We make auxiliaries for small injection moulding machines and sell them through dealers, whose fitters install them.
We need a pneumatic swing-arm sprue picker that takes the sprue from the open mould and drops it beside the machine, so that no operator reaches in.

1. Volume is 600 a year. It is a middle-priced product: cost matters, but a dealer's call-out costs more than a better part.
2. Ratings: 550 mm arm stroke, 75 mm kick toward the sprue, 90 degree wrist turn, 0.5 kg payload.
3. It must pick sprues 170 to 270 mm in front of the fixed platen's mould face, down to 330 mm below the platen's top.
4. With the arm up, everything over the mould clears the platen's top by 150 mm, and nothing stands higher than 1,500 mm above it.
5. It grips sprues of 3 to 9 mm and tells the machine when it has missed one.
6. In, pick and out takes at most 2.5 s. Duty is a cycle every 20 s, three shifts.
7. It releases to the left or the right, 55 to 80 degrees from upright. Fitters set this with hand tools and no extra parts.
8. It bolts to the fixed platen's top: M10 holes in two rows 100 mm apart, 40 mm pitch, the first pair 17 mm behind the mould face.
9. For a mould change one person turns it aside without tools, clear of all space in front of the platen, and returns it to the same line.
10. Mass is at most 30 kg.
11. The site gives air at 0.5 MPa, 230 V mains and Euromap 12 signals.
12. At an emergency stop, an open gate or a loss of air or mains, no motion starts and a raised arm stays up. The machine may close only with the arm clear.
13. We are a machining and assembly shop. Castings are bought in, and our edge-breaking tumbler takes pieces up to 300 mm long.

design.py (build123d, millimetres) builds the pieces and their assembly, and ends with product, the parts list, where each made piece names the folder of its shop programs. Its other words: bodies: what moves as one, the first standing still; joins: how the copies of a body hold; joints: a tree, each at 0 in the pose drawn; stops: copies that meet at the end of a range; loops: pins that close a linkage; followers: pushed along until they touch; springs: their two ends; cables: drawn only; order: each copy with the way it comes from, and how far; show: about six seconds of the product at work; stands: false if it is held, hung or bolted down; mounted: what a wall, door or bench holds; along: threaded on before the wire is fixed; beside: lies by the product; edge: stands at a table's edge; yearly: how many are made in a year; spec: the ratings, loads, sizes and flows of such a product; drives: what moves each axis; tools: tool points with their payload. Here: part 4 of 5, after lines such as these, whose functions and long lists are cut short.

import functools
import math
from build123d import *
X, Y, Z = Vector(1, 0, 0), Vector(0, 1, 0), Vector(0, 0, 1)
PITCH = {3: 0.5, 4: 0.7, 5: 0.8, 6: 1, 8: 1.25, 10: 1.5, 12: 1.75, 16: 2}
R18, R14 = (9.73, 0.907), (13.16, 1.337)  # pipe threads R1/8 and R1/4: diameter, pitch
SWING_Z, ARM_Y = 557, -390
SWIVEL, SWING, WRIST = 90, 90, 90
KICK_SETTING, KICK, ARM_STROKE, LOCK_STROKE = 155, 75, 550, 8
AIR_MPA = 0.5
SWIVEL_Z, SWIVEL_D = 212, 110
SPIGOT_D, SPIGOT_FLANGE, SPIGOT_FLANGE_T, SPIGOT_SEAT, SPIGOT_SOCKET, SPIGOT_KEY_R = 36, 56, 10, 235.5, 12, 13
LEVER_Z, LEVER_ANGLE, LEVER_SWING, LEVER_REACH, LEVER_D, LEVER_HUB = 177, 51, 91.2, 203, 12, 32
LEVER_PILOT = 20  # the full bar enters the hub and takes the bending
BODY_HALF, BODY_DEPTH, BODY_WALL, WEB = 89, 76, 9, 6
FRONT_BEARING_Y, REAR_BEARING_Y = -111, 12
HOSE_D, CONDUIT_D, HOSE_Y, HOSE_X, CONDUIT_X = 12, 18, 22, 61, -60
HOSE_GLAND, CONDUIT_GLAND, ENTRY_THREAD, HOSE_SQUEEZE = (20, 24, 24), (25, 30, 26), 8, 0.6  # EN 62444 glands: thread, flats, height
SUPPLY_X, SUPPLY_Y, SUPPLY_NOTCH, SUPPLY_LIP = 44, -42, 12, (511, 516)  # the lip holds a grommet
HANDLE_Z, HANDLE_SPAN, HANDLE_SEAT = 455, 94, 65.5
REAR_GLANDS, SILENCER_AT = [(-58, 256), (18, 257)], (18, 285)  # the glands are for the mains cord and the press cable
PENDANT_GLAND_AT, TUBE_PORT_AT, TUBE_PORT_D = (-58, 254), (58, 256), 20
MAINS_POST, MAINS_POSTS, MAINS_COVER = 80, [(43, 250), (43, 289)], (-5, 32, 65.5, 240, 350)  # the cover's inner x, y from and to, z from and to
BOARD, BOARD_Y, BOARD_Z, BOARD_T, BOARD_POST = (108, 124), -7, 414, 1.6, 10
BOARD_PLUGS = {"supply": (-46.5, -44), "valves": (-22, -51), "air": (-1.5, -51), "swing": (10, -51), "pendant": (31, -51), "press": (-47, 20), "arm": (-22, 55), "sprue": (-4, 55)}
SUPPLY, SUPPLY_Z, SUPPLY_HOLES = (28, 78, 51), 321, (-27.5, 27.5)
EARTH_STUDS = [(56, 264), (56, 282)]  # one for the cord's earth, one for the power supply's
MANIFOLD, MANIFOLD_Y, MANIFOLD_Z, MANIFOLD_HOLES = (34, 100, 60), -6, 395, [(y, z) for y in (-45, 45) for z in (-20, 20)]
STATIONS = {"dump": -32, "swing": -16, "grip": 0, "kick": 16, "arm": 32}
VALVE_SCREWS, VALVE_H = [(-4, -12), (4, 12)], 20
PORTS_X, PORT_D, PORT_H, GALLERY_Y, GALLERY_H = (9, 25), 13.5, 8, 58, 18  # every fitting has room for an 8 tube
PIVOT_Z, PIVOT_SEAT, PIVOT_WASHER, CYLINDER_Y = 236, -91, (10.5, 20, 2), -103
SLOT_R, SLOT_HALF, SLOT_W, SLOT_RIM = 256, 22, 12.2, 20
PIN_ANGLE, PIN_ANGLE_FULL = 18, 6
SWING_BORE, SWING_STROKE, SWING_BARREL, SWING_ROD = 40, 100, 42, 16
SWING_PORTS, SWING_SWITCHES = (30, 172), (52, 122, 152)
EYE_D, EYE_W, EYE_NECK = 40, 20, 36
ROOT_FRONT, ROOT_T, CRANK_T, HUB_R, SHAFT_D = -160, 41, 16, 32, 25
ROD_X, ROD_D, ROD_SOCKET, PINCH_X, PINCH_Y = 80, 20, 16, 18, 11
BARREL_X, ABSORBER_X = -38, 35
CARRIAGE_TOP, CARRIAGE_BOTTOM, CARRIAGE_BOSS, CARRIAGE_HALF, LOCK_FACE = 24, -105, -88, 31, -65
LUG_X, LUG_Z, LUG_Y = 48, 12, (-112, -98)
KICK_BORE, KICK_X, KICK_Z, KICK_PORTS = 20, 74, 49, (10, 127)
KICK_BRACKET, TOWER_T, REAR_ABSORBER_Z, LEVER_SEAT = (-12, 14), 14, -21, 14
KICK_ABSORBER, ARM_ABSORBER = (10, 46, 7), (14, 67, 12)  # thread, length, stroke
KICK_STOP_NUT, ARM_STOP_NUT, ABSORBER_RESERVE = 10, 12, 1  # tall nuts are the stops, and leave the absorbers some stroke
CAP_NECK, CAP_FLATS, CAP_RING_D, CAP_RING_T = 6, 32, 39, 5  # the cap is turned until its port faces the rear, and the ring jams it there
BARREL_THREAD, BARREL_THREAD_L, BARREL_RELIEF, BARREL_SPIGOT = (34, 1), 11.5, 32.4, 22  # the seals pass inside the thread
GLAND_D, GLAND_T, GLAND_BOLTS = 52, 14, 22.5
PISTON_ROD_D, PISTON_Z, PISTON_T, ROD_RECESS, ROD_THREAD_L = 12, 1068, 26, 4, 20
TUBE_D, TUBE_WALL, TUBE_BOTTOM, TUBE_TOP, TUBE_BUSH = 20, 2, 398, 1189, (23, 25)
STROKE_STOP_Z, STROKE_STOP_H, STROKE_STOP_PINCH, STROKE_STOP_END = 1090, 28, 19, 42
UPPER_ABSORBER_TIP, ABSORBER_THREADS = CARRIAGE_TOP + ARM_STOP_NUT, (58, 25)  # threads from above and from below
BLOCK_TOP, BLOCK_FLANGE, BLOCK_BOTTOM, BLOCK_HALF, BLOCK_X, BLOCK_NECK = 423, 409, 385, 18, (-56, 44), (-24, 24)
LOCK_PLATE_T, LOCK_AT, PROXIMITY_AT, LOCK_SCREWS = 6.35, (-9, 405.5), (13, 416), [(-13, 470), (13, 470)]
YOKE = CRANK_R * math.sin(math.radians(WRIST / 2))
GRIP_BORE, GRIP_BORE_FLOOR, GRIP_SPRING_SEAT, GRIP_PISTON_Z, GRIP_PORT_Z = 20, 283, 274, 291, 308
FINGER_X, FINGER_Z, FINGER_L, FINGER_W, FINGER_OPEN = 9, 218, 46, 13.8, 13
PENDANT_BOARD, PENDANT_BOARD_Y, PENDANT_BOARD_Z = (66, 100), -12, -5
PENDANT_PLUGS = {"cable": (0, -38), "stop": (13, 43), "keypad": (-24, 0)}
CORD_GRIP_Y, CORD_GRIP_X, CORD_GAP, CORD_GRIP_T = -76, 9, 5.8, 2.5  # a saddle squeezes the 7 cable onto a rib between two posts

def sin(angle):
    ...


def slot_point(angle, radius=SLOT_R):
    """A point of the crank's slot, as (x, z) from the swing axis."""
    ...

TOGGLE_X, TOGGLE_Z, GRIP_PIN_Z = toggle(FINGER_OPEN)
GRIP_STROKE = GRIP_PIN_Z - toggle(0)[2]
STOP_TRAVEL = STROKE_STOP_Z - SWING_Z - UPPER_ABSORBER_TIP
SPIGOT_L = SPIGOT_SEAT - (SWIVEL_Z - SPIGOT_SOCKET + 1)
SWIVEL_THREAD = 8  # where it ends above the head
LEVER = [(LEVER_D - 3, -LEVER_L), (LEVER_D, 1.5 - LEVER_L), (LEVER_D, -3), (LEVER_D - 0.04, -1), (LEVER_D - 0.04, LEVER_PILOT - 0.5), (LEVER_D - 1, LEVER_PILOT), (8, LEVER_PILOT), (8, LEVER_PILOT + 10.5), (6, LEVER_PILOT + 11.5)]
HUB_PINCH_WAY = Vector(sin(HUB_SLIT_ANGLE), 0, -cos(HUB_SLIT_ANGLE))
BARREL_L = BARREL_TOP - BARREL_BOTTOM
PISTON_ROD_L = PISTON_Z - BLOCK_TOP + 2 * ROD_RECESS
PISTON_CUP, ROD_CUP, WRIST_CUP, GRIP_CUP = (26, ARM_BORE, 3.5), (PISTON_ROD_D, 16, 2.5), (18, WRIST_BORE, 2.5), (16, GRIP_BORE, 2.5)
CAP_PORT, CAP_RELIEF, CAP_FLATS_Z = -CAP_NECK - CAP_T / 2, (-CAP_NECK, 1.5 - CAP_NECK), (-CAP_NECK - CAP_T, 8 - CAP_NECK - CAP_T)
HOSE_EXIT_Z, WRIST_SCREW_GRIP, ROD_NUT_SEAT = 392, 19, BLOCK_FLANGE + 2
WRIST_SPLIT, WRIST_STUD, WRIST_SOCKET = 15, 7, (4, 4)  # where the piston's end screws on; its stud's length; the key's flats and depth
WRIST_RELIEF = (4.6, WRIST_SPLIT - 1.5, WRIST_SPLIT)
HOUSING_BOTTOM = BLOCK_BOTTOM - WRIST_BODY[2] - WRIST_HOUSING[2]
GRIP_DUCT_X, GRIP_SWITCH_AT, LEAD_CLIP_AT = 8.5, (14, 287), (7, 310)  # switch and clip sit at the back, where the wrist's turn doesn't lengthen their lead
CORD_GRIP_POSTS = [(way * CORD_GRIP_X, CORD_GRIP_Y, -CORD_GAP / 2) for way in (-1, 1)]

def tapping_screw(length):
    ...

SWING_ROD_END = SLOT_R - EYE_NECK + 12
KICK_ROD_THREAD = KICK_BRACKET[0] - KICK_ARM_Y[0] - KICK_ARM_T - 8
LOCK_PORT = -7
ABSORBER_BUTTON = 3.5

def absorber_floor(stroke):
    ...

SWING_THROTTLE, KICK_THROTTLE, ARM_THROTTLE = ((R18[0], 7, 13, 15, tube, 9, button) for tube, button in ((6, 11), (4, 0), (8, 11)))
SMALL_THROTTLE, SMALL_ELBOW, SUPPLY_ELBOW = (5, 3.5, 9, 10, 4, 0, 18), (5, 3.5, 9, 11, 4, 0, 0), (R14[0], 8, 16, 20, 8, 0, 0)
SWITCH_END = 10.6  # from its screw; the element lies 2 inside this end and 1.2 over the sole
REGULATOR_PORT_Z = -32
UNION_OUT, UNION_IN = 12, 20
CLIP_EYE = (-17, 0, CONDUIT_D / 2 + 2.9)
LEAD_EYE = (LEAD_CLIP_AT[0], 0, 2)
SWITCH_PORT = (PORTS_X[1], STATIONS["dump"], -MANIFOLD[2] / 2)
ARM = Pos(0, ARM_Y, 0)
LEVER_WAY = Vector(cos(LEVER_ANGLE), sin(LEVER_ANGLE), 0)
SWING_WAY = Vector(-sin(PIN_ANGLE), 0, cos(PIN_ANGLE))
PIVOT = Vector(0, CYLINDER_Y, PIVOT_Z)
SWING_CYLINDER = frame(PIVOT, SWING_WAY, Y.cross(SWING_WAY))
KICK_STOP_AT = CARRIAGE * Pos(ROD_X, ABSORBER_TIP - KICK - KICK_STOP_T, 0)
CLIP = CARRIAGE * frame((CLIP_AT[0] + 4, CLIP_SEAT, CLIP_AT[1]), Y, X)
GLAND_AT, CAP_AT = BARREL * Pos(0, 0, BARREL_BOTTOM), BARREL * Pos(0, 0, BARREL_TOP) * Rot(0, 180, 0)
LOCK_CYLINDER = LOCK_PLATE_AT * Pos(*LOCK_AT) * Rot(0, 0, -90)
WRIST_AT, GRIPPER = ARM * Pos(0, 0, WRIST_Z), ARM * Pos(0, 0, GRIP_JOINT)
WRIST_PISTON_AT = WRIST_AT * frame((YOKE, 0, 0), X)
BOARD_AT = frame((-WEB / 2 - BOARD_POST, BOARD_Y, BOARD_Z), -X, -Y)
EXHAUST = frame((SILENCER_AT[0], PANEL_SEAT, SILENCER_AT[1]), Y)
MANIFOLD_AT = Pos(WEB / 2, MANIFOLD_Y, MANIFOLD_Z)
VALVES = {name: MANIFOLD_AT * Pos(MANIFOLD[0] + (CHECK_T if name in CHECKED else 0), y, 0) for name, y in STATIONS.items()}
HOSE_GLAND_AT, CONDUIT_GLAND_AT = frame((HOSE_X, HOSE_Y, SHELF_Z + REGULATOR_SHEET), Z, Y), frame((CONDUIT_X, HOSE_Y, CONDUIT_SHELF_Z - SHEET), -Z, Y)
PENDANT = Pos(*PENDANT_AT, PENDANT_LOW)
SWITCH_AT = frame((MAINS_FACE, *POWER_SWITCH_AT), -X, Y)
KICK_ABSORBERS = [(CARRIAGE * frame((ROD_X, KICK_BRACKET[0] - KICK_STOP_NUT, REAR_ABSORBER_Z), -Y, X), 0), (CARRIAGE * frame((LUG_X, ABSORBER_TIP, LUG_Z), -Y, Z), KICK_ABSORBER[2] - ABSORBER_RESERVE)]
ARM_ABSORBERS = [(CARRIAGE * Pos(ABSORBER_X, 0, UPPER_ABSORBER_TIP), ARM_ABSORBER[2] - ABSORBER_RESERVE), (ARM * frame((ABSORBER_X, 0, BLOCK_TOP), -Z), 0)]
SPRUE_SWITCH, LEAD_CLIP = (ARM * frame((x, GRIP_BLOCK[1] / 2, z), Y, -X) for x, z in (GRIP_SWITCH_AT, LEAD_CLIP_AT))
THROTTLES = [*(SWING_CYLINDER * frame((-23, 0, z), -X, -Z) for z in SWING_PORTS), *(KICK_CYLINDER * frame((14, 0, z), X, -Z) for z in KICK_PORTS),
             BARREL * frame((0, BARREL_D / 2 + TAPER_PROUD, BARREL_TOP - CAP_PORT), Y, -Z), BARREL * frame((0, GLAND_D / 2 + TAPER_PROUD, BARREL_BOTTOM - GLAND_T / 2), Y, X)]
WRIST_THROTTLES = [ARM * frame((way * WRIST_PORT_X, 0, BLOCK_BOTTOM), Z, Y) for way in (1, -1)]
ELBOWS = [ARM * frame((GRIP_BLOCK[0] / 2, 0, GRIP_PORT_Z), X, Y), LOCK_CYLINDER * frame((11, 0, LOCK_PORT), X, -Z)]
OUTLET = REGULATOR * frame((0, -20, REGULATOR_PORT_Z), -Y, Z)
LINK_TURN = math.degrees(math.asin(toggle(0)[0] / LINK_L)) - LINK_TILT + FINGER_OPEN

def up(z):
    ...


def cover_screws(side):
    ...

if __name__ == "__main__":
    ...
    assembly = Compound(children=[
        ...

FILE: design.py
        *[PENDANT * Pos(*at) * up(CORD_GRIP_T) * tapping_screw(9.5) for at in CORD_GRIP_POSTS],  # Cord grip screw
    ])


# ---------------------------------------------------------------- product


def xyz(point):
    return [round(v, 3) for v in (point.position if isinstance(point, Location) else Vector(point))]


def copies(name, last, first=1):
    return [f"{name}-{k}" for k in range(first, last + 1)]


def one(*names):
    return [f"{name}-1" for name in names]


def thread(male, d, pitch, start, end):
    return {"male": male, "d": d, "pitch": pitch, "from": xyz(start), "to": xyz(end)}


def outer(d, pitch, z0, z1):
    return thread(True, d, pitch, (0, 0, z0), (0, 0, z1))


def inner(d, pitch, z0, z1):
    return thread(False, d, pitch, (0, 0, z0), (0, 0, z1))


def made(name, material, finish, *threads, **more):
    return {name: {"folder": name.lower().replace(" ", "_"), "material": material, "finish": finish, **({"threads": list(threads)} if threads else {}), **more}}


def unit(name, bought, material, finish, grams, *threads, **more):
    return {name: {"bought": bought, "material": material, "finish": finish, "grams": grams, **({"threads": list(threads)} if threads else {}), **more}}


def put(what, way=None, travel=30, **more):
    return {"put": [what] if isinstance(what, str) else what, **({"from": xyz(way), "travel": travel} if way is not None else {}), **more}


def group(name, *steps):
    return {"group": name, "steps": list(steps)}


def axis_of(location):
    return location.z_axis.direction


CAST, ALLOY, PROFILE, TOUGH_STEEL, SHAFTING = "aluminium A356", "aluminium 6061-T6", "aluminium 6063-T6", "alloy steel 42CrMo4", "hardened shaft steel"
WHITE, SILVER, ZINC, DARK = "white paint", "anodised aluminium", "zinc steel", "#3a3a40 anodised aluminium"
# Screws and plain nuts on all that moves go in with medium thread lock, pipe threads with sealant; M5 fittings are sold with their gasket on.
STANDARD = {
    "Earth screw": "ISO7380 M4x8", "Clip screw": "ISO7380 M4x8", "Hatch screw": "ISO7380 M4x8", "Swivel stop pin": "ISO2338 10x26", "Stop block screw": "ISO4762 M4x16", "Home screw": "ISO4026 M6x40",
    "Spigot key screw": "ISO4762 M5x50", "Cover screw": "ISO7380 M4x8", "Mains cover screw": "ISO7380 M4x8", "Handle screw": "ISO4762 M6x25", "Supply screw": "ISO4762 M3x10",
    "Board screw": "ISO7380 M3x6", "Manifold screw": "ISO4762 M4x40", "Valve screw": "ISO4762 M3x25", "Long valve screw": "ISO4762 M3x40", "Bracket screw": "ISO7380 M5x10",
    "Front bearing inner": "BEARING 6205", "Front bearing outer": "BEARING 6205", "Rear bearing inner": "BEARING 6004", "Rear bearing outer": "BEARING 6004",
    "Eye bearing inner": "BEARING 6200", "Eye bearing outer": "BEARING 6200", "Hub screw": "ISO4762 M8x30", "Shaft end screw": "ISO10642 M6x20", "Rod pinch screw": "ISO4762 M6x25", "Eye lock nut": "ISO4035 M12x1.25",
    "Eye washer": "ISO7089 M8", "Eye nut": "ISO7040 M8", "Crank nut": "ISO7040 M12", "Nose set screw": "ISO4026 M6x12", "Rail screw": "ISO4762 M5x12",
    "Rail dowel": "ISO2338 4x24", "Kick cylinder nut": "ISO4035 M20x1.5", "Kick rod nut": "ISO4035 M8", "Kick stop screw": "ISO4762 M6x25",
    "Kick arm screw": "ISO7380 M5x10", "Arm absorber nut": "ISO4035 M14x1.5", "Gland screw": "ISO4762 M4x22", "Barrel seal": "ORING 28.5x2",
    "Piston screw": "ISO4762 M8x30", "Rod nut": "ISO4032 M8", "Tube cap screw": "ISO4026 M4x4", "Stroke stop screw": "ISO4762 M8x20", "Lock plate screw": "ISO4762 M5x14", "Switch nut": "ISO4035 M8x1",
    "Wrist screw": "ISO4762 M4x25", "Wrist cap seal": "ORING 18.5x2", "Wrist cap screw": "ISO7380 M3x10", "Housing screw": "ISO4762 M4x30",
    "Wrist bearing inner": "BEARING 6901", "Wrist bearing outer": "BEARING 6901", "Wrist cover screw": "ISO7380 M3x6",
    "Gripper set screw": "ISO4026 M5x8", "Gripper head seal": "ORING 23.5x1.5", "Gripper screw": "ISO4762 M3x20",
    "Sprue switch screw": "ISO7380 M3x6", "Lead clip screw": "ISO7380 M3x6",
    "Pendant screw": "TAPPING 2.9x9.5", "Pendant board screw": "TAPPING 2.9x9.5", "Cord grip screw": "TAPPING 2.9x9.5",
}
SWING_UNIT, KICK_UNIT, LOCK_UNIT = "air cylinder, 40 bore x 100 stroke, air cushions, pivot eye", "air cylinder, 20 bore x 75 stroke", "air cylinder, 12 bore x 8 stroke, spring extended"
BAND_UNIT = "reed switch 24 V with band clip for a 40 cylinder"
BANDS = [*one("Lower switch band"), *copies("Upper switch band", 2)]
RETURN_VALVE = "5/2 single solenoid valve, spring return, 24 V 1 W"
STOP_UNIT, REGULATOR_UNIT = "emergency stop button 16 mm, 3 NC, 24 V 3 A", "filter regulator R1/4 with gauge, 0.05 to 0.85 MPa"
KICK_ABSORBER_UNIT, ARM_ABSORBER_UNIT = "shock absorber M10 x 1, 7 stroke, spring return", "shock absorber M14 x 1.5, 12 stroke, 19 J, spring return"

PIECES = {
    **made("Pedestal", CAST, WHITE), **made("Hatch plate", "steel DC01", "grey paint"), **made("Stop block", "mild steel S235", ZINC),
    **made("Swivel spigot", "steel C45", "blackened steel", inner(16, 2, -SPIGOT_FLANGE_T, SPIGOT_L)),
    **made("Swivel screw", TOUGH_STEEL, ZINC, outer(16, 2, SWIVEL_THREAD, 40), thread(False, 8, 1.25, (LEVER_HUB / 2 - LEVER_PILOT, 0, -10), (-LEVER_HUB / 2, 0, -10))),
    **made("Swivel lever", TOUGH_STEEL, "chrome", outer(8, 1.25, LEVER_PILOT + 2, LEVER[-1][1])),
    **made("Body", CAST, WHITE), **made("Valve cover", "ABS V0", "#f57a10 plastic"), **made("Board cover", "ABS V0", "#f57a10 plastic"), **made("Mains cover", "ABS V0", "dark grey plastic"),
    **made("Regulator bracket", "structural steel S355", ZINC), **made("Conduit bracket", "steel DC01", ZINC), **made("Control board", "FR4", "green plastic"),
    **made("Swing shaft", TOUGH_STEEL, "blackened steel"), **made("Bearing spacer", "steel C45", "blackened steel"), **made("Frame root", CAST, WHITE),
    **made("Crank pin", "steel C45", ZINC), **made("Rod eye", ALLOY, "#c9a46a anodised aluminium", thread(False, 12, 1.25, (0, -EYE_NECK, EYE_W / 2), (0, 14 - EYE_NECK, EYE_W / 2))),
    **made("Guide rod", SHAFTING, "chrome"), **made("Nose", CAST, WHITE), **made("Side rail", PROFILE, SILVER),
    **made("Kick bracket", ALLOY, SILVER, thread(False, 10, 1, (0, 0, REAR_ABSORBER_Z), (0, KICK_BRACKET[1] - KICK_BRACKET[0], REAR_ABSORBER_Z))),
    **made("Kick stop", ALLOY, SILVER), **made("Kick arm", ALLOY, SILVER), **made("Bushing spacer", ALLOY, "aluminium"),
    **made("Carriage", CAST, WHITE, thread(False, 10, 1, (LUG_X, LUG_Y[0], LUG_Z), (LUG_X, LUG_Y[1], LUG_Z)),
           *(thread(False, 14, 1.5, (ABSORBER_X, 0, z), (ABSORBER_X, 0, z + depth)) for z, depth in ((CARRIAGE_TOP, -ABSORBER_THREADS[0]), (CARRIAGE_BOSS, ABSORBER_THREADS[1])))),
    **made("Rod gland", ALLOY, SILVER, outer(*BARREL_THREAD, 2, 10)), **made("Barrel cap", ALLOY, "#bdb5a4 anodised aluminium", outer(*BARREL_THREAD, CAP_RELIEF[1], 10)),
    **made("Cap lock ring", "stainless steel 303", "stainless steel", inner(*BARREL_THREAD, 0, CAP_RING_T)),
    **made("Arm barrel", PROFILE, SILVER, inner(*BARREL_THREAD, 0, BARREL_THREAD_L), inner(*BARREL_THREAD, BARREL_L - BARREL_THREAD_L, BARREL_L)),
    **made("Arm piston", ALLOY, "aluminium"), **made("Piston rod", SHAFTING, "chrome", inner(8, 1.25, 0, ROD_THREAD_L), inner(8, 1.25, PISTON_ROD_L - ROD_THREAD_L, PISTON_ROD_L)), **made("Guide tube", TOUGH_STEEL, "chrome"),
    **made("Tube cap", ALLOY, WHITE), **made("Stroke stop", ALLOY, "#e8901a anodised aluminium"), **made("End block", ALLOY, "#bdb5a4 anodised aluminium"),
    **made("Lock plate", ALLOY, SILVER, *(thread(False, d, 1, (*at, 0), (*at, LOCK_PLATE_T)) for d, at in ((12, LOCK_AT), (8, PROXIMITY_AT)))),
    **made("Wrist body", PROFILE, SILVER), **made("Wrist piston", "brass C360", "brass", inner(6, 1, WRIST_SPLIT - WRIST_STUD - 1.5, WRIST_SPLIT)),
    **made("Wrist piston end", "brass C360", "brass", outer(6, 1, WRIST_SPLIT - WRIST_STUD, WRIST_RELIEF[1])), **made("Wrist cap", ALLOY, "black anodised aluminium"), **made("Wrist housing", ALLOY, SILVER),
    **made("Wrist cover", "aluminium 5052-H32", SILVER), **made("Wrist shaft", TOUGH_STEEL, "nickel"), **made("Gripper head", ALLOY, DARK), **made("Gripper body", ALLOY, DARK),
    **made("Gripper piston", "stainless steel 303", "stainless steel"), **made("Gripper spring", "spring steel", "steel"), **made("Finger", "steel C45", "nickel"), **made("Toggle link", TOUGH_STEEL, "blackened steel"),
    **made("Pendant bottom", "ABS", "dark grey plastic"), **made("Pendant top", "ABS", "dark grey plastic"), **made("Pendant board", "FR4", "green plastic"),
    **{name: {"bought": size} for name, size in STANDARD.items()},
    **{name: {"bought": f"hardened dowel pin ISO 8734 {size}", "material": "bearing steel 100Cr6", "finish": "steel", "grams": grams}
       for name, size, grams in (("Wrist crank pin", "5x24", 3.7), ("Finger pin", "4x22", 2.2), ("Link pin", "3x10", 0.55), ("Piston pin", "3x20", 1.1))},
    "Rear gland": {"bought": "GLAND M16", "finish": "white plastic"}, "Pendant gland": {"bought": "GLAND M12", "finish": "white plastic"},
    **{name: {"bought": f"pneumatic U-cup lip seal {cup[0]} x {cup[1]} x {cup[2]}, greased for life", "material": "rubber NBR", "finish": "black rubber", "grams": grams}
       for name, cup, grams in (("Piston seal", PISTON_CUP, 0.9), ("Rod seal", ROD_CUP, 0.2), ("Wrist piston seal", WRIST_CUP, 0.3), ("Gripper piston seal", GRIP_CUP, 0.3))},
    **unit("Rod wiper", "rod wiper 12 x 18", "rubber NBR", "black rubber", 0.4),
    **unit("Home lock screw", "brass-tipped set screw M4 x 5", "steel", "blackened steel", 0.3, outer(4, 0.7, -5, 0)),
    **unit("Swivel thrust bearing", "needle thrust bearing AXK 1730 with two AS washers", "steel", "steel", 12),
    **unit("Pivot washer", "hardened washer ISO 7089 M10, 300 HV", "steel", "blackened steel", 3.6),
    **unit("Power switch", "double-pole rocker switch 250 V 6 A, snap-in, with sleeved tags", "PA6", "black plastic", 6),
    **unit("Mains cover post", "hexagon spacer M4 x 80, male and female", "brass", "nickel", 28, outer(4, 0.7, -6, 0), inner(4, 0.7, MAINS_POST - 7, MAINS_POST)),
    **unit("Lead clip", "P-clip for 2.5 cable", "PA6", "black plastic", 0.2),
    **unit("Handle", "bridge handle, 94 centres", "PA6-GF30", "black plastic", 45),
    **unit("Exhaust cleaner", "exhaust silencer and cleaner R1/4", "HDPE", "white plastic", 20, outer(*R14, -8, 0)),
    **unit("Exhaust union", "push-in bulkhead union M16 x 1, Rc1/4 to 8 tube", "brass", "nickel", 35, outer(16, 1, -15, 0), inner(*R14, UNION_OUT - 10, UNION_OUT)),
    **unit("Power supply", "enclosed power supply, 100 to 240 V in, 24 V 1.1 A out, fused", "aluminium", "aluminium", 200, *(thread(False, 3, 0.5, (0, y, 0), (-5, y, 0)) for y in SUPPLY_HOLES)),
    **unit("Earth terminal", "earth ring terminal M4 with toothed washer", "brass", "tin", 0.6),
    **unit("Board spacer", "hexagon spacer M3 x 10, male and female", "brass", "nickel", 2, outer(3, 0.5, -6, 0), inner(3, 0.5, BOARD_POST - 7, BOARD_POST)),
    **unit("Manifold", "valve manifold, 5 stations, the first for a dump valve, with push-in fittings and gaskets, spare ports plugged", "aluminium", "aluminium", 470,
           thread(False, 5, 0.8, SWITCH_PORT, Vector(SWITCH_PORT) + Z * 6),
           *(thread(False, 3, 0.5, (MANIFOLD[0], y + dy, z), (MANIFOLD[0] - 7, y + dy, z)) for y in STATIONS.values() for dy, z in VALVE_SCREWS)),
    **unit("Dump valve", "3/2 normally closed soft-start and dump solenoid valve 24 V 1 W, fills by a needle and opens fully at 0.3 MPa", "aluminium", "light grey plastic", 80),
    **unit("Swing valve", "5/2 double solenoid valve, detented, 24 V 1 W", "aluminium", "light grey plastic", 90),
    **unit("Grip valve", "5/3 closed-centre double solenoid valve 24 V 1 W", "aluminium", "light grey plastic", 100),
    **unit("Kick valve", RETURN_VALVE, "aluminium", "light grey plastic", 75), **unit("Arm valve", RETURN_VALVE, "aluminium", "light grey plastic", 75),
    **unit("Check plate", "sandwich plate with two pilot-operated check valves and gaskets", "aluminium", "aluminium", 40),
    **unit("Pressure switch", "pressure switch M5, closes over 0.35 MPa, 24 V 0.5 A", "brass", "nickel", 15, outer(5, 0.8, -4, 0)),
    **unit("Hose gland", "cable gland M20 x 1.5, clamps 10 to 14", "PA6", "white plastic", 10, outer(20, 1.5, -ENTRY_THREAD, 0)),
    **unit("Hose gland nut", "gland lock nut M20 x 1.5", "PA6", "white plastic", 2, inner(20, 1.5, 0, 5)),
    **unit("Conduit gland", "cable gland M25 x 1.5, clamps 13 to 18", "PA6", "black plastic", 16, outer(25, 1.5, -ENTRY_THREAD, 0)),
    **unit("Conduit gland nut", "gland lock nut M25 x 1.5", "PA6", "black plastic", 3, inner(25, 1.5, 0, 5)),
    **unit("Supply grommet", "grommet for a 12 hole, 4 wall", "rubber", "black rubber", 1),
    **unit("Port grommet", "grommet for a 20 hole, 5 wall", "rubber", "black rubber", 2), **unit("Hose bush", "grommet for a 14 hole, 11 wall", "silicone", "white plastic", 1),
    **unit("Filter regulator", REGULATOR_UNIT, "aluminium", "#e4e6e0 paint", 290, outer(28, 1, 0, 9), *(thread(False, *R14, (0, way * 20, REGULATOR_PORT_Z), (0, way * 10, REGULATOR_PORT_Z)) for way in (-1, 1))),
    **unit("Regulator nut", "panel nut M28 x 1", "acetal (POM)", "light grey plastic", 4, inner(28, 1, 0, 6)),
    **unit("Inlet elbow", "street elbow R1/4", "brass", "brass", 45, outer(*R14, -8, 0), thread(False, *R14, (26, 0, 18), (16, 0, 18))),
    **unit("Hand valve", "3/2 hand slide valve R1/4 with coupler plug", "brass", "nickel", 110, outer(*R14, -8, 0)),
    **unit("Supply elbow", "push-in elbow R1/4 for 8 tube", "PBT-GF30", "black plastic", 20, outer(*R14, -8, 0)),
    **unit("Swing throttle", "meter-out throttle elbow R1/8 for 6 tube, with pressure release button", "brass", "#55565a plastic", 16, outer(*R18, -7, 0)),
    **unit("Kick throttle", "meter-out throttle elbow R1/8 for 4 tube", "brass", "#55565a plastic", 15, outer(*R18, -7, 0)),
    **unit("Arm throttle", "meter-out throttle elbow R1/8 for 8 tube, 475 l/min, with pressure release button", "brass", "#55565a plastic", 20, outer(*R18, -7, 0)),
    **unit("Wrist throttle", "low meter-out throttle banjo M5 for 4 tube, needle at the side", "brass", "#d8452e plastic", 7, outer(5, 0.8, -3.5, 0)),
    **unit("Small elbow", "push-in elbow M5 for 4 tube", "brass", "nickel", 4, outer(5, 0.8, -3.5, 0)),
    **unit("Shaft end washer", "shaft end washer GB/T 891, 32 x 5, countersunk for M6", "steel", "zinc steel", 28),
    **unit("Crank washer", "hardened clamping washer DIN 6340 M12, 13 x 35 x 5", "steel", "blackened steel", 32),
    **unit("Shaft key", "parallel key DIN 6885 A 8x7x28", "steel", "steel", 11),
    **unit("Bearing circlip", "circlip DIN 472 52x2", "spring steel", "blackened steel", 8, flexible=True),
    **unit("Bushing circlip", "circlip DIN 472 32x1.2", "spring steel", "blackened steel", 2, flexible=True),
    **unit("Shaft nut", "self-locking shaft nut GUK M20 x 1", "steel", "zinc steel", 27, inner(20, 1, 0, 9.6)),
    **unit("Swing cylinder", SWING_UNIT, "stainless steel", "stainless steel", 620, *(thread(False, *R18, (-23, 0, z), (-14, 0, z)) for z in SWING_PORTS)),
    **unit("Swing rod", SWING_UNIT, "steel", "chrome", 270, outer(12, 1.25, SWING_ROD_END - 24, SWING_ROD_END)),
    **unit("Pivot screw", "shoulder screw ISO 7379 12 x 20, M10", "steel", "steel", 42, outer(10, 1.5, -16, 0)),
    **unit("Swing switch", BAND_UNIT, "PBT-GF30", "light grey plastic", 2),
    **unit("Lower switch band", BAND_UNIT, "stainless steel", "stainless steel", 8, flexible=True), **unit("Upper switch band", BAND_UNIT, "stainless steel", "yellow paint", 8, flexible=True),
    **unit("Clamp lever", "adjustable clamp lever M6 x 24, 45 long", "zinc", "#e03a2a plastic", 35, outer(6, 1, -24, 0)),
    **unit("Kick cylinder", KICK_UNIT, "stainless steel", "stainless steel", 170, outer(20, 1.5, -25, -2), *(thread(False, *R18, (14, 0, z), (6, 0, z)) for z in KICK_PORTS)),
    **unit("Kick rod", KICK_UNIT, "steel", "chrome", 70, outer(8, 1.25, KICK_ROD_THREAD, KICK_ROD_THREAD + 27)),
    **unit("Kick absorber", KICK_ABSORBER_UNIT, "steel", "nickel", 20, outer(10, 1, -KICK_ABSORBER[1], -ABSORBER_BUTTON - ABSORBER_RESERVE)),
    **unit("Arm absorber", ARM_ABSORBER_UNIT, "steel", "nickel", 59, outer(14, 1.5, -ARM_ABSORBER[1], -ABSORBER_BUTTON - ABSORBER_RESERVE)),
    **unit("Kick absorber plunger", KICK_ABSORBER_UNIT, "steel", "chrome", 2), **unit("Arm absorber plunger", ARM_ABSORBER_UNIT, "steel", "chrome", 6),
    **unit("Kick stop nut", "hardened stop nut M10 x 1 for a shock absorber", "steel", "zinc steel", 11, inner(10, 1, 0, KICK_STOP_NUT)),
    **unit("Arm stop nut", "hardened stop nut M14 x 1.5 for a shock absorber", "steel", "zinc steel", 21, inner(14, 1.5, 0, ARM_STOP_NUT)),
    **unit("Piston screw seal", "bonded seal M8, 8.7 x 13 x 1, NBR lip", "steel", "zinc steel", 0.5),
    **unit("Conduit clip", "P-clip for 18 conduit", "steel", "zinc steel", 6),
    **unit("Ball bushing", "linear ball bushing 20 x 32 x 45, ten tracks, sealed, 4400 N static", "steel", "blackened steel", 66),
    **unit("Tube bush", "PTFE-lined plain bush 20x23x25", "bronze", "bronze", 19), **unit("Rod bush", "PTFE-lined plain bush 12x14x15", "bronze", "bronze", 5),
    **unit("Wear band", "split piston guide band 32 x 6", "PTFE", "grey plastic", 2, flexible=True),
    **unit("Rod stud", "stud M8 x 30, thread lock", "steel", "steel", 11, outer(8, 1.25, 0, 30)),
    **unit("Cushion", "urethane bumper 12 x 24 x 15", "TPU", "orange plastic", 6),
    **unit("Dog screw", "dog point set screw ISO 4028 M6 x 10, thread lock", "steel", "blackened steel", 2, outer(6, 1, -8, 0)),
    **unit("Lock cylinder", LOCK_UNIT, "aluminium", "aluminium", 38, outer(12, 1, 0, LOCK_PLATE_T), thread(False, 5, 0.8, (11, 0, LOCK_PORT), (7, 0, LOCK_PORT))),
    **unit("Lock pin", LOCK_UNIT, "stainless steel", "stainless steel", 10),
    **unit("Arm up switch", "inductive proximity switch M8 x 1, 24 V, 2 mm on any metal", "brass", "nickel", 15, outer(8, 1, -26, 0)),
    **unit("Sprue switch", "solid-state cylinder switch 24 V, three-wire PNP, on at 4 mT and off at 3.4, slotted lug", "PBT-GF30", "black plastic", 4),
    **unit("Piston magnet", "piston ring magnet 19 x 12 x 2, plastic-bonded ferrite, axial, 0.25 T", "ferrite", "black plastic", 1.2),
    **unit("Keypad", "self-adhesive membrane keypad with 128 x 64 display, 5 V", "PET", "#dfe6ea plastic", 45),
    **unit("Stop button", STOP_UNIT, "PA6", "red plastic", 22, outer(16, 1, -12, 0)), **unit("Stop button collar", STOP_UNIT, "PA6", "yellow plastic", 5),
    **unit("Stop button nut", "panel nut M16 x 1", "PA6", "black plastic", 1, inner(16, 1, 0, 4)),
    **unit("Cable boot", "strain relief boot for 7 cable", "rubber", "black rubber", 6),
    **unit("Cord grip", "saddle cable clamp for 7 cable, 18 centres", "PA6", "white plastic", 0.7),
}

BODIES = {
    "base": one("Pedestal"),
    "swivel screw": one("Swivel screw", "Swivel lever"),
    "body": [*one("Body", "Valve cover", "Board cover", "Mains cover", "Power switch", "Handle", "Pendant gland", "Exhaust union", "Exhaust cleaner", "Supply grommet", "Power supply", "Control board", "Manifold",
                  "Dump valve", "Swing valve", "Grip valve", "Kick valve", "Arm valve", "Pressure switch", "Regulator bracket", "Conduit bracket", "Hose gland", "Hose gland nut", "Conduit gland", "Conduit gland nut",
                  "Port grommet", "Filter regulator", "Regulator nut", "Inlet elbow", "Hand valve", "Supply elbow", "Front bearing outer", "Rear bearing outer", "Bearing circlip", "Pivot screw", "Pivot washer"), "Swivel stop pin-2",
             *copies("Earth terminal", 2), *copies("Earth screw", 2), *copies("Mains cover post", 2), *copies("Mains cover screw", 2), *copies("Cover screw", 8), *copies("Handle screw", 2), *copies("Rear gland", 2), *copies("Supply screw", 2),
             *copies("Board spacer", 4), *copies("Board screw", 4), *copies("Manifold screw", 4), *copies("Check plate", 2), *copies("Valve screw", 6), *copies("Long valve screw", 4), *copies("Bracket screw", 4)],
    "frame": [*one("Frame root", "Swing shaft", "Shaft key", "Front bearing inner", "Rear bearing inner", "Bearing spacer", "Shaft nut", "Hub screw", "Shaft end washer", "Shaft end screw", "Nose"),
              *copies("Rod pinch screw", 2), *copies("Guide rod", 2), *copies("Nose set screw", 2), *copies("Side rail", 2), *copies("Rail screw", 8), *copies("Rail dowel", 2)],
    "crank pin": [*one("Crank pin", "Eye washer", "Eye nut", "Crank washer", "Crank nut"), *copies("Eye bearing inner", 2)],
    "swing cylinder": [*one("Swing cylinder"), *BANDS, *copies("Swing switch", 3), *copies("Swing throttle", 2)],
    "swing rod": [*one("Swing rod", "Eye lock nut", "Rod eye"), *copies("Eye bearing outer", 2)],
    "kick bracket": [*one("Kick bracket", "Clamp lever", "Kick cylinder", "Kick cylinder nut", "Kick absorber", "Kick stop nut"), *copies("Kick throttle", 2)],
    "kick stop": one("Kick stop", "Kick stop screw"),
    "carriage": [*one("Carriage", "Kick rod", "Kick arm", "Rod gland", "Rod bush", "Rod seal", "Arm barrel", "Barrel cap", "Cap lock ring", "Lock plate", "Lock cylinder", "Arm up switch", "Switch nut"),
                 *one("Conduit clip", "Clip screw", "Rod wiper", "Bushing spacer", "Arm stop nut", "Arm absorber nut"),
                 "Kick absorber-2", "Kick stop nut-2", "Small elbow-2", *copies("Kick rod nut", 2), *copies("Ball bushing", 4), *copies("Bushing circlip", 4), *copies("Kick arm screw", 2), *copies("Tube bush", 2),
                 *copies("Gland screw", 4), *copies("Barrel seal", 2), *copies("Lock plate screw", 2), *copies("Arm throttle", 2), *copies("Arm absorber", 2)],
    **{f"{name.lower()} plunger {k}": [f"{name} absorber plunger-{k}"] for name in ("Kick", "Arm") for k in (1, 2)},
    "lock pin": one("Lock pin"),
    "arm": [*one("Guide tube", "Arm piston", "Wear band", "Piston screw", "Piston screw seal", "Piston rod", "Rod stud", "Rod nut", "Cushion", "Tube cap", "Hose bush", "Tube cap screw", "End block", "Wrist body", "Wrist housing", "Wrist cover"),
            *copies("Piston seal", 2), *copies("Wrist cover screw", 4),
            *copies("Dog screw", 2), *copies("Wrist screw", 4), *copies("Wrist cap", 2), *copies("Wrist cap seal", 2), *copies("Wrist cap screw", 8), *copies("Wrist throttle", 2), *copies("Housing screw", 4), *copies("Wrist bearing outer", 2)],
    "stroke stop": one("Stroke stop", "Stroke stop screw"),
    "wrist piston": [*one("Wrist piston", "Wrist piston end"), *copies("Wrist piston seal", 2)],
    "gripper": [*one("Gripper body", "Wrist shaft", "Wrist crank pin", "Gripper head", "Gripper head seal", "Gripper spring", "Sprue switch", "Sprue switch screw", "Small elbow", "Lead clip", "Lead clip screw"),
                *copies("Wrist bearing inner", 2), *copies("Gripper set screw", 2), *copies("Gripper screw", 4), *copies("Finger pin", 2)],
    "gripper piston": one("Gripper piston", "Gripper piston seal", "Piston magnet", "Piston pin"),
    **{f"finger {k}": [f"Finger-{k}", f"Link pin-{k}"] for k in (1, 2)},
    **{f"link {k}": [f"Toggle link-{k}"] for k in (1, 2)},
}


def joint(name, kind, on, moves, at, axis, reach=None, **more):
    return {"name": name, "type": kind, "on": on, "moves": moves, "at": xyz(at), "axis": xyz(axis), **({"range": reach} if reach else {}), **more}


def swing_reach(pin_angle):
    """How far the cylinder's stroke swings the frame, with the crank pin at that angle of its slot."""
    x, z = slot_point(pin_angle)
    crank, base = math.hypot(x, z), SWING_Z - PIVOT_Z
    return math.degrees(math.acos((base**2 + crank**2 - (SLOT_R + SWING_STROKE) ** 2) / (2 * base * crank)) - math.atan2(x, -z))


def swing_torque(newtons):
    """At the end of the 90 degree swing, where the arm's weight asks most. Upright, where it asks nothing, the lever is 0.57 of this one."""
    x, z = slot_point(PIN_ANGLE_FULL)
    lever = (SWING_Z - PIVOT_Z) * math.hypot(x, z) * sin(math.degrees(math.atan2(x, -z)) + swing_reach(PIN_ANGLE_FULL)) / (SLOT_R + SWING_STROKE)
    return round(newtons * lever / 1000)


def thrust(bore):
    return round(AIR_MPA * math.pi * bore**2 / 4)


def plunger_joints(name, size, places, bodies):
    return [joint(f"{name} plunger {k}", "slide", body, f"{name} plunger {k}", at * up(absorber_floor(size[2]) / 2), axis_of(at), [-out, size[2] - ABSORBER_RESERVE - out])
            for k, (at, out), body in zip((1, 2), places, bodies)]


FULL_SWING = {"swing setting": PIN_ANGLE - PIN_ANGLE_FULL}
FULL_STROKE = {"stroke setting": ARM_STROKE - STOP_TRAVEL}

JOINTS = [
    joint("swivel clamp", "screw", "base", "swivel screw", (0, 0, SWIVEL_Z), Z, [-LEVER_SWING, 0], pitch=PITCH[16]),
    joint("swivel", "hinge", "base", "body", (0, 0, SWIVEL_Z), Z, [-SWIVEL, 0], after={"swivel clamp": -LEVER_ANGLE}, holds_by=one("Swivel spigot", "Body")),
    joint("swing", "hinge", "body", "frame", (0, FRONT_BEARING_Y, SWING_Z), Y, [0, SWING], after=FULL_SWING),
    joint("swing setting", "hinge", "frame", "crank pin", (0, ROOT_FRONT + CRANK_T / 2, PIVOT_Z), Y, [PIN_ANGLE - SLOT_HALF, PIN_ANGLE + SLOT_HALF], holds_by=one("Crank pin", "Frame root")),
    joint("cylinder pivot", "hinge", "body", "swing cylinder", PIVOT, Y, [PIN_ANGLE - SLOT_HALF, PIN_ANGLE + SLOT_HALF]),
    joint("swing stroke", "slide", "swing cylinder", "swing rod", PIVOT + SWING_WAY * 180, SWING_WAY, [0, SWING_STROKE]),
    joint("kick setting", "slide", "frame", "kick bracket", (ROD_X, ARM_Y, SWING_Z), Y, [0, KICK_SETTING], holds_by=one("Kick bracket", "Guide rod")),
    joint("kick stroke setting", "slide", "frame", "kick stop", KICK_STOP_AT, Y, [0, KICK_SETTING + KICK], after={"kick setting": KICK_SETTING}, holds_by=one("Kick stop", "Guide rod")),
    joint("kick", "slide", "kick bracket", "carriage", (KICK_X, ARM_Y - 140, SWING_Z + KICK_Z), -Y, [0, KICK]),
    joint("arm lock", "slide", "carriage", "lock pin", LOCK_CYLINDER, -X, [0, LOCK_STROKE]),
    joint("main arm", "slide", "carriage", "arm", (0, ARM_Y, SWING_Z), -Z, [0, ARM_STROKE], after={"arm lock": LOCK_STROKE, **FULL_STROKE}),
    joint("stroke setting", "slide", "arm", "stroke stop", (0, ARM_Y, STROKE_STOP_Z), Z, [UPPER_ABSORBER_TIP + SWING_Z - STROKE_STOP_Z, ARM_STROKE - STOP_TRAVEL], holds_by=one("Stroke stop", "Guide tube")),
    *plunger_joints("kick", KICK_ABSORBER, KICK_ABSORBERS, ("kick bracket", "carriage")), *plunger_joints("arm", ARM_ABSORBER, ARM_ABSORBERS, ("carriage", "carriage")),
    joint("wrist", "hinge", "arm", "gripper", (0, ARM_Y, HOUSING_BOTTOM + 14), Z, [0, WRIST]),
    joint("wrist stroke", "slide", "arm", "wrist piston", WRIST_PISTON_AT, -X, [0, 2 * YOKE]),
    joint("grip", "slide", "gripper", "gripper piston", (0, ARM_Y, GRIP_PISTON_Z), -Z, [0, round(GRIP_STROKE, 2)]),
    *(joint(f"finger {k}", "hinge", "gripper", f"finger {k}", (way * FINGER_X, ARM_Y, FINGER_Z), way * Y, [0, FINGER_OPEN]) for k, way in ((1, 1), (2, -1))),
    *(joint(f"link {k}", "hinge", f"finger {k}", f"link {k}", (way * TOGGLE_X, ARM_Y - way * 5, TOGGLE_Z), -way * Y, [0, round(LINK_TURN, 1)]) for k, way in ((1, 1), (2, -1))),
]

ORDER = [
    put("Pedestal-1"), put("Swivel stop pin-1", Z),
    group("home stop", put("Stop block-1"), put("Home screw-1", -X, 45), put("Home lock screw-1", Y, 10)), put("@home stop", Z), put(copies("Stop block screw", 2), Z),
    group("body", put("Body-1"), put("Swivel stop pin-2", -Z)), put("@body", Z, 30), put("Swivel spigot-1", path=[[0, 0, 40], [130, 0, 0]]),
    group("swivel screw", put("Swivel screw-1"), put("Swivel thrust bearing-1", Z, 45)), put("@swivel screw", path=[[0, 0, -45], [0, -25, 0], [0, 0, -190]]), put("Spigot key screw-1", Z, 52),
    put("Swivel lever-1", LEVER_WAY, 60), put("Hatch plate-1", -X), put(copies("Hatch screw", 4), -X, 12),
    group("shaft", put("Swing shaft-1"), put(one("Front bearing inner", "Front bearing outer"), Y, 160), put("Bearing spacer-1", Y, 145),
          put(one("Rear bearing inner", "Rear bearing outer"), Y), put("Shaft nut-1", Y)),
    put("@shaft", -Y, 170), put("Bearing circlip-1", -Y, 60), put("Shaft key-1", -Z, 10),
    group("eye", put("Rod eye-1"), *(put([f"Eye bearing inner-{k}", f"Eye bearing outer-{k}"], Y) for k in (1, 2)), put("Crank pin-1", -Y, 40), put("Eye washer-1", Y), put("Eye nut-1", Y)),
    group("swing cylinder", put(one("Swing cylinder", "Swing rod")), *(put([band, f"Swing switch-{k + 1}"], Y.cross(SWING_WAY), 50) for k, band in enumerate(BANDS)), put(copies("Swing throttle", 2), axis_of(THROTTLES[0]), 15),
          put("Eye lock nut-1", SWING_WAY), put("@eye", SWING_WAY)),
    put(one("Pendant gland", "Port grommet"), -Y, 15), put("Pivot washer-1", -Y, 10), put("@swing cylinder", -Y, 60), put("Pivot screw-1", -Y, 40), put("Frame root-1", -Y, 50),
    put("Shaft end washer-1", -Y), put("Shaft end screw-1", -Y), put("Hub screw-1", -HUB_PINCH_WAY, 55), put("Crank washer-1", -Y), put("Crank nut-1", -Y),
    put(copies("Guide rod", 2), -Y, 50), put(copies("Rod pinch screw", 2), Z, 40),
    group("kick unit", put("Kick bracket-1"), put(one("Kick cylinder", "Kick rod"), -Y), put("Kick cylinder nut-1", Y), put(one("Kick absorber", "Kick absorber plunger"), Y, 45), put("Kick stop nut-1", -Y),
          put("Clamp lever-1", Z), put(copies("Kick throttle", 2), Z, 15), put("Kick rod nut-1", -Y)),
    put("@kick unit", -Y, 260),
    group("carriage", put("Carriage-1"), put(["Bushing circlip-2", "Bushing circlip-4"], Y, 10), put(["Ball bushing-2", "Ball bushing-4"], -Y, 120), put("Bushing spacer-1", -Y, 70),
          put(["Ball bushing-1", "Ball bushing-3"], -Y, 50), put(["Bushing circlip-1", "Bushing circlip-3"], -Y, 10), put("Tube bush-1", -Z), put("Tube bush-2", Z),
          put(["Kick absorber-2", "Kick absorber plunger-2"], -Y, 45), put("Kick stop nut-2", -Y), put("Conduit clip-1", Y), put("Clip screw-1", Y), put("Kick arm-1", Z), put(copies("Kick arm screw", 2), Z, 15),
          put(one("Arm absorber", "Arm absorber plunger"), Z, 60), put("Arm stop nut-1", Z), put(["Arm absorber-2", "Arm absorber plunger-2"], -Z), put("Arm absorber nut-1", -Z, 50)),
    put("@carriage", -Y, 320), put("Kick rod nut-2", -Y), put("Kick stop-1", -Y, 50), put("Kick stop screw-1", Z, 35),
    put("Nose-1", -Y), put(copies("Nose set screw", 2), -Z, 20),
    *(step for k, way in ((1, X), (2, -X)) for step in (put(f"Side rail-{k}", way), put(f"Rail dowel-{k}", way), put(copies("Rail screw", 4 * k, 4 * k - 3), way, 35))),
    group("gland", put("Rod gland-1"), put("Rod seal-1", -Z, 15), put("Rod wiper-1", -Z, 10), put("Rod bush-1", Z, 20), put("Barrel seal-1", Z, 10)),
    group("piston", put("Piston rod-1"), put("Arm piston-1", Z, 10), put("Piston screw seal-1", Z, 15), put("Piston screw-1", Z, 45), put("Wear band-1", Z), put("Piston seal-1", -Z, 15), put("Piston seal-2", Z, 15), put("Rod stud-1", -Z)),
    group("cap", put("Barrel cap-1"), put("Cap lock ring-1", -Z), put("Barrel seal-2", -Z, 10)),
    group("arm cylinder", put("Arm barrel-1"), put("@gland", -Z), put("@piston", Z, 730)),
    # A strap wrench runs the barrel onto the gland. The cap comes once the gland is bolted on: it is run down, backed off until its port faces the rear, and jammed.
    put("@arm cylinder", -Z, 750), put(copies("Gland screw", 4), -Z), put("@cap", Z), put(copies("Arm throttle", 2), Y, 15), put("Cushion-1", -Z, 40),
    *(group(f"wrist cap {k}", put(f"Wrist cap-{k}"), put(f"Wrist cap seal-{k}", way, 12)) for k, way in ((1, -X), (2, X))),
    group("wrist shaft", put("Wrist shaft-1"), put("Wrist crank pin-1", Z, 10)),
    group("wrist housing", put("Wrist housing-1"), put(one("Wrist bearing inner", "Wrist bearing outer"), Z, 20), put("@wrist shaft", Z, 55),
          put(["Wrist bearing inner-2", "Wrist bearing outer-2"], -Z, 25), put("Wrist cover-1", -Y), put(copies("Wrist cover screw", 4), -Y, 10)),
    group("wrist piston", put("Wrist piston-1"), put("Wrist piston seal-1", -X, 10)), group("wrist piston end", put("Wrist piston end-1"), put("Wrist piston seal-2", X, 10)),
    # Each seal enters heel first from its own end of the bore and stops short of the crank's window; two keys screw the piston together inside.
    group("wrist", put("Wrist body-1"), put("@wrist piston", -X, 70), put("@wrist piston end", X, 35),
          put("@wrist cap 1", X, 15), put("@wrist cap 2", -X, 15), put(copies("Wrist cap screw", 4), X, 15), put(copies("Wrist cap screw", 8, 5), -X, 15),
          put("@wrist housing", -Z), put(copies("Housing screw", 4), -Z, 45), put(copies("Wrist throttle", 2), Z, 10), put("End block-1", Z), put(copies("Wrist screw", 4), Z, 50)),
    put("@wrist", -Z, 40), put("Rod nut-1", path=[[0, 0, -8.5], [-40, 0, 0]]), put("Guide tube-1", Z, 200), put("Dog screw-1", -Y, 15), put("Dog screw-2", Y, 15),
    put("Stroke stop-1", Z, 110), put("Stroke stop screw-1", -Y), group("tube cap", put("Tube cap-1"), put("Hose bush-1", Z, 15)), put("@tube cap", Z), put("Tube cap screw-1", Y, 10),
    group("lock", put("Lock plate-1"), put(one("Lock cylinder", "Lock pin"), -X), put("Small elbow-2", -Z, 10), put("Arm up switch-1", -X), put("Switch nut-1", -X)),
    put("@lock", -X, 50), put(copies("Lock plate screw", 2), -X, 20),
    group("gripper piston", put("Gripper piston-1"), put("Gripper piston seal-1", Z, 20), put("Piston magnet-1", Z, 10)),
    *(group(f"finger {k}", put(f"Finger-{k}"), put(f"Link pin-{k}", way, 15), put(f"Toggle link-{k}", way, 10)) for k, way in ((1, -Y), (2, Y))),
    group("gripper", put("Gripper body-1"), put("Gripper spring-1", Z, 35), put("@gripper piston", Z, 55), put("@finger 1", X, 40), put("@finger 2", -X, 40),
          put(copies("Finger pin", 2), -Y), put("Piston pin-1", -Y), put("Gripper head seal-1", Z, 5), put("Gripper head-1", Z), put(copies("Gripper screw", 4), Z),
          put("Small elbow-1", X, 10), put(one("Sprue switch", "Lead clip"), Y), put(one("Sprue switch screw", "Lead clip screw"), Y, 12)),
    put("@gripper", -Z), put("Gripper set screw-1", -X, 20), put("Gripper set screw-2", -Y, 15),
    put("Power supply-1", -X, 100), put(copies("Supply screw", 2), X, 100), put(copies("Earth terminal", 2), -X, 100), put(copies("Earth screw", 2), -X, 100), put(copies("Mains cover post", 2), -X, 100),
    put(copies("Board spacer", 4), -X, 100), put("Control board-1", -X, 100), put(copies("Board screw", 4), -X, 100),
    group("manifold", put("Manifold-1"), put("Pressure switch-1", -Z, 10)), put("@manifold", X, 100), put(copies("Manifold screw", 4), X, 100),
    put(copies("Check plate", 2), X, 100), put(one("Dump valve", "Swing valve", "Grip valve", "Kick valve", "Arm valve"), X, 100), put([*copies("Valve screw", 6), *copies("Long valve screw", 4)], X, 100),
    put([*copies("Rear gland", 2), "Exhaust union-1"], Y, 25), put("Exhaust cleaner-1", Y, 15), put("Supply grommet-1", X), put("Handle-1", Y), put(copies("Handle screw", 2), Y, 60),
    group("mains cover", put("Mains cover-1"), put("Power switch-1", -X)), put("@mains cover", -X, 100), put(copies("Mains cover screw", 2), -X, 12),
    put("Valve cover-1", X), put("Board cover-1", -X), *(put(f"Cover screw-{k + 1}", axis_of(at), 12) for k, at in enumerate(cover_screws(1) + cover_screws(-1))),
    put("Regulator bracket-1", X), put(copies("Bracket screw", 2), X, 12), put("Conduit bracket-1", -X), put(copies("Bracket screw", 4, 3), -X, 12),
    put("Hose gland-1", Z, 15), put("Hose gland nut-1", path=[[0, 0, -5.1], [30, 0, 0]]), put("Conduit gland-1", path=[[0, 0, -8.2], [-40, 0, 0]]), put("Conduit gland nut-1", Z, 10),
    group("regulator", put("Filter regulator-1"), put("Inlet elbow-1", Y, 12), put("Hand valve-1", -Z, 12), put("Supply elbow-1", -Y, 12)),
    put("@regulator", path=[[0, 0, -33], [60, 0, 0]]), put("Regulator nut-1", Z, 35),
    group("pendant top", put("Pendant top-1"), put("Keypad-1", Z, 15), put(one("Stop button", "Stop button collar"), Z, 40), put("Stop button nut-1", -Z)),
    group("pendant", put("Pendant bottom-1"), put("Pendant board-1", Z), put(copies("Pendant board screw", 4), Z), put("Cable boot-1", Z),
          put("Cord grip-1", Z), put(copies("Cord grip screw", 2), Z), put("@pendant top", Z), put(copies("Pendant screw", 5), -Z, 45)),
    put("@pendant", Z, 60),
]


def air(into, to, bore):
    return {"of": "air", "bar": 10 * AIR_MPA, "in": xyz(into), "out": xyz(to), "bore": bore}


# From the ports of the shop's own cylinders into the rooms at their pistons
FLOWS = [
    air(CAP_AT * Pos(0, 9, CAP_PORT), CAP_AT * up(BARREL_SPIGOT + 3), 4),
    air(GLAND_AT * Pos(0, 16, -GLAND_T / 2), GLAND_AT * Pos(0, 11, BARREL_SPIGOT + 20), 3),
    air(ARM * Pos(13, 0, GRIP_PORT_Z), GRIPPER * Pos(-8, 0, -1), 1.5),
]


def on(body, *points):
    """Points of a cable on one body: a place, or (place, heading)."""
    return [(body, *(p if len(p) == 2 else (p, None))) for p in map(tuple, points)]


def cable(d, finish, *runs):
    points = [point for run in runs for point in run]
    places = [Vector(point[1]) for point in points]
    between = lambda k: (places[k + 1] - places[k]).normalized() + (places[k] - places[k - 1]).normalized()
    return {"d": d, "finish": finish, "through": [[body, xyz(at), xyz(Vector(way or between(k)).normalized())] for k, (body, at, way) in enumerate(points)]}


def mouth(at, size, way=-1):
    """Where a tube enters an elbow, or with way 1 leaves it."""
    return (at * Pos(1.3 * size[2], 0, 0.6 * size[3])).position, at.x_axis.direction * way


def port(station, row, way=1):
    return (MANIFOLD_AT * Pos(PORTS_X[row], STATIONS[station], way * (MANIFOLD[2] / 2 + PORT_H))).position, Z * way


def plug(name):
    return (BOARD_AT * Pos(*BOARD_PLUGS[name], BOARD_T + 7)).position, -X


def terminal(k):
    """The power supply's screw terminals: live, neutral, earth, 0 V and 24 V."""
    return Vector(-WEB / 2 - 9, SUPPLY[1] / 2 + 12, SUPPLY_Z + 8 * (k - 2)), -Y


def backward(point):
    return point[0], -Vector(point[1])


def pendant_plug(name):
    return (PENDANT * Pos(PENDANT_PLUGS[name][0], PENDANT_BOARD_Y + PENDANT_PLUGS[name][1], PENDANT_BOARD_Z + BOARD_T + 6)).position


def pendant_point(x, y, z):
    return (PENDANT * Pos(x, y, z)).position


def on_cylinder(x, y, z):
    return (SWING_CYLINDER * Pos(x, y, z)).position


BLACK, RED, GREY = "black plastic", "#b0281e plastic", "grey rubber"
HOSE_START, CONDUIT_START, CORD_END = ((46, HOSE_Y, 492), (0.8, 0, 1)), ((-47, HOSE_Y, 498), (-0.7, 0, 1)), ((REAR_GLANDS[0][0], 62, REAR_GLANDS[0][1]), -Y)
HOSE_END = ((0, ARM_Y, TUBE_BOTTOM + 8), -Z)
BRANCH, CONDUIT_END = (((CLIP * Pos(*CLIP_EYE)).position + Z * rise, -Z) for rise in (85, -15))
HOSE_EXIT = ((0, ARM_Y + BLOCK_HALF - 4, HOSE_EXIT_Z), Y)
EARTHS = [Vector(-WEB / 2 - 1.3, *at) for at in EARTH_STUDS]
SWITCH_TAGS = [[(SWITCH_AT * Pos(pole, side, -17)).position for side in (1.3, -1.3)] for pole in (2.5, -2.5)]  # live and neutral, each in and out
LEAD = (LEAD_CLIP * Pos(*LEAD_EYE)).position


def through_gland(at, size):
    return [(end, Z) for end in sorted(((at * up(z)).position for z in (-ENTRY_THREAD, size[2])), key=lambda end: end.Z)]


def front_port(dx, dz):
    x, z = TUBE_PORT_AT[0] + dx, TUBE_PORT_AT[1] + dz
    return ((x, -58, z), -Y), ((x, -84, z), -Y)


# Rails: 230 V mains, 0.2 A, through both poles of the power switch to the power supply, all under the mains cover; 24 V, 1.1 A, from it to the control board;
#   24 V run, 0.4 A, behind the two stop relays, for the dump valve and the press's relays; 24 V air, 0.2 A, from that through the pressure switch, for the other coils;
#   5 V, 0.5 A, from the board's converter, for logic and pendant.
# Dump, kick and main arm valves (one coil each); swing and wrist, and grip valves (two each): a MOSFET on the board for each coil, by the valve leads.
# Stop: two channels, each through a contact of the stop button (pendant cable) and the press's stop and gate contacts (press cable) to a force-guided relay,
#   which the controller reads back. The button's third contact lies in the press's own stop chain.
# A stop, an open gate, or a loss of mains or air drops every coil: the dump valve vents the manifold, the arm lock falls in, the kick goes slack, arm, swing and wrist
#   stay where they are behind their check plates, and the grip behind its closed centre. The buttons on the swing's and the arm's throttles let that air out.
# Start: the valves at rest lead the dump valve's needle to arm up, kick back and the swing's last side, so each axis creeps there and is charged before its first stroke.
#   Air bears the arm from 0.06 MPa; the lock draws back from 0.14, the dump valve opens fully at 0.3, and the other coils come alive at 0.35.
# Swing switches: three inputs, in, nearly out and out, by leads through the front port; at "nearly out" the valve reverses for a moment and brakes the swing.
# Arm up switch: one input, through the black conduit. Sprue switch: one input, through the white hose. Pressure switch: one input, by its lead.
# Press cable: mould open and gate shut to optocouplers; relay contacts let it cycle and eject. It may close only through two force-guided relays in series,
#   one held by the arm up switch or the swing's out switch themselves, one by the controller, which reads both back.
# Keys and display: RS-485, in the pendant cable.
CABLES = [
    # air into and out of the manifold
    cable(8, BLACK, on("body", mouth(OUTLET, SUPPLY_ELBOW, 1), ((76, -28, 578), (-1, -0.5, 0)), ((SUPPLY_X, SUPPLY_Y, 540), -Z), ((SUPPLY_X, SUPPLY_Y, 505), -Z), backward(port("dump", 1)))),
    cable(8, BLACK, on("body", ((MANIFOLD_AT * Pos(MANIFOLD[0] / 2, GALLERY_Y, -GALLERY_H)).position, -Z), ((20, 24, 336), (0, -1, -0.9)), ((19, 10, 308), -Z), ((EXHAUST * up(-UNION_IN)).position, Y))),
    # swing cylinder
    cable(6, BLACK, on("body", port("swing", 0, -1), *front_port(-4, -3)), on("swing cylinder", ((8, -128, 178), -X), mouth(THROTTLES[0], SWING_THROTTLE))),
    cable(6, RED, on("body", port("swing", 1, -1), *front_port(3, -3), ((20, -140, 228), -X)), on("swing cylinder", (on_cylinder(-36, -20, 70), SWING_WAY), mouth(THROTTLES[1], SWING_THROTTLE))),
    *(cable(3, BLACK, on("body", plug("swing"), ((-46, -16, 305), -Z), ((0, -22, 272), X), *front_port(dx, 4)), on("swing cylinder", *((on_cylinder(*at), SWING_WAY) for at in (*way, (25, 0, z - 9)))))
      for dx, way, z in zip((-4, 0, 4), ([(36, 0, 28)], [(36, -12, 28)], [(36, -15, 28), (27, -11, 118)]), SWING_SWITCHES)),
    # The white hose, 10 inside, holds both wrist tubes, the grip tube and the sprue switch's lead; they are drawn to its ends only
    *(cable(4, BLACK, on("body", port(*at), HOSE_START)) for at in (("swing", 0), ("swing", 1), ("grip", 1))),
    cable(2.5, BLACK, on("body", plug("sprue"), ((-32, 0, 480), Z), ((0, 6, 490), X), ((30, 18, 478), X), HOSE_START)),
    cable(HOSE_D, "white plastic", on("body", HOSE_START, *through_gland(HOSE_GLAND_AT, HOSE_GLAND), ((HOSE_X - 11, 32, 660), Z)),
          on("arm", ((4, -280, 1318), -Y), ((0, ARM_Y, TUBE_TOP + 15), -Z), HOSE_END)),
    *(cable(4, finish, on("arm", HOSE_END, HOSE_EXIT, ((way * 15, ARM_Y + 36, HOSE_EXIT_Z), way * X), mouth(at, SMALL_THROTTLE))) for at, way, finish in zip(WRIST_THROTTLES, (1, -1), (RED, BLACK))),
    cable(4, BLACK, on("arm", HOSE_END, HOSE_EXIT, ((8, ARM_Y + 52, 355), -Z)), on("gripper", mouth(ELBOWS[0], SMALL_ELBOW))),
    cable(2.5, BLACK, on("arm", HOSE_END, HOSE_EXIT, ((-2, ARM_Y + 56, 356), -Z)),
          on("gripper", (LEAD + Vector(0, 11, 9), -Y), (LEAD + Z * 2, -Z), ((SPRUE_SWITCH * Pos(GRIP_SWITCH_AT[0], SWITCH_END, 2)).position, -Z))),
    # The black spiral conduit, 16.5 inside, holds the kick, arm and lock tubes and the arm up switch's lead
    *(cable(d, BLACK, on("body", port(station, row), ((-10, y + (d + 0.5) * row, 480), (-1, 0, 0.35)), CONDUIT_START)) for station, d, y in (("kick", 4, 6), ("arm", 8, 17.5)) for row in (0, 1)),
    cable(4, BLACK, on("body", port("dump", 0, -1), ((14, -44, 306), -Z), ((-4, -44, 280), -X), ((-56, -20, 345), (0, 0.3, 1)), ((-42, 14, 470), Z), CONDUIT_START)),
    cable(3, BLACK, on("body", plug("arm"), CONDUIT_START)),
    cable(CONDUIT_D, "black rubber", on("body", CONDUIT_START, *through_gland(CONDUIT_GLAND_AT, CONDUIT_GLAND), ((-110, -6, 644), (-1, -0.8, 0.8))),
          on("carriage", ((-196, -255, 822), (0.5, -1, 0.1)), BRANCH, CONDUIT_END)),
    cable(4, BLACK, on("carriage", BRANCH, ((25, ARM_Y + 62, 612), X)), on("kick bracket", mouth(THROTTLES[2], KICK_THROTTLE))),
    cable(4, RED, on("carriage", BRANCH, ((20, ARM_Y + 54, 606), X)), on("kick bracket", ((60, ARM_Y - 20, 632), -Y), mouth(THROTTLES[3], KICK_THROTTLE))),
    cable(8, BLACK, on("carriage", BRANCH, ((-50, ARM_Y + 50, 612), (-1, 0.2, 0)), ((-80, ARM_Y + 52, 650), Z), ((BARREL_X, ARM_Y + 27, 800), Z), mouth(THROTTLES[4], ARM_THROTTLE))),
    cable(8, BLACK, on("carriage", CONDUIT_END, ((16, ARM_Y + 44, 476), -Z), mouth(THROTTLES[5], ARM_THROTTLE))),
    cable(4, BLACK, on("carriage", CONDUIT_END, ((-50, ARM_Y + 50, 490), (-0.5, 0, -1)), ((-116, ARM_Y + 12, 400), (0, -1, -0.8)), mouth(ELBOWS[1], SMALL_ELBOW))),
    cable(3, BLACK, on("carriage", CONDUIT_END, ((-55, ARM_Y + 46, 495), (-0.5, 0, -1)), ((-106, ARM_Y + 26, 430), (0, -1, -1)), ((BLOCK_X[0] - 33, ARM_Y + PROXIMITY_AT[0], PROXIMITY_AT[1]), X))),
    # mains cord and press cable, coiled and tied to the handle until the picker is installed; they come with their plugs on, which aren't drawn
    cable(7, GREY, on("body", ((40, 116, HANDLE_Z), X), ((112, 124, 400), (0.5, 0, -1)), ((120, 150, 300), (-0.6, 0.3, -1)), ((20, 168, 244), -X), ((REAR_GLANDS[0][0], 104, REAR_GLANDS[0][1]), -Y), CORD_END)),
    cable(8, GREY, on("body", ((40, 126, HANDLE_Z - 6), X), ((134, 130, 360), (0.3, 0, -1)), ((100, 146, 256), (-1, 0.1, -0.4)), ((REAR_GLANDS[1][0], 104, REAR_GLANDS[1][1]), -Y),
                      ((REAR_GLANDS[1][0], 56, REAR_GLANDS[1][1]), -Y), ((-14, 18, 266), -X), ((-56, 20, 340), Z), backward(plug("press")))),
    # live and neutral through the switch, earth by its two studs, and the 24 V pair
    *(run for k, (finish, (into, out)) in enumerate(zip(("brown plastic", "blue plastic"), SWITCH_TAGS)) for run in (
        cable(2.5, finish, on("body", CORD_END, (into + Vector(17, -4, -7), (0.2, 0, 1)), (into, -X))),
        cable(2.5, finish, on("body", (out, X), ((-38 - 4 * k, 58, 288 + 6 * k), (0.6, 0.2, 1)), ((-22, 62, 303 + 8 * k), X), terminal(k))))),
    cable(2.5, "green plastic", on("body", CORD_END, ((-40, 52, 251), X), ((-14, 55, 248), X), (EARTHS[0] - Z * 4.5, Z))),
    cable(2.5, "green plastic", on("body", (EARTHS[1] + Z * 4.5, Z), ((-7, 62, 306), Z), terminal(2))),
    *(cable(2, finish, on("body", backward(terminal(k)), ((-10, 72 - 4 * k, 349), Z), ((-30, 52, 368), (-0.4, -1, 0.2)), backward(plug("supply")))) for k, finish in ((3, BLACK), (4, RED))),
    # leads of the valves and the pressure switch
    *(cable(3, BLACK, on("body", plug("valves"), ((-42, 6, 305), -Z), ((0, y / 2, 276), X), ((VALVES[name] * Pos(14, 0, -52)).position, Z))) for name, y in STATIONS.items()),
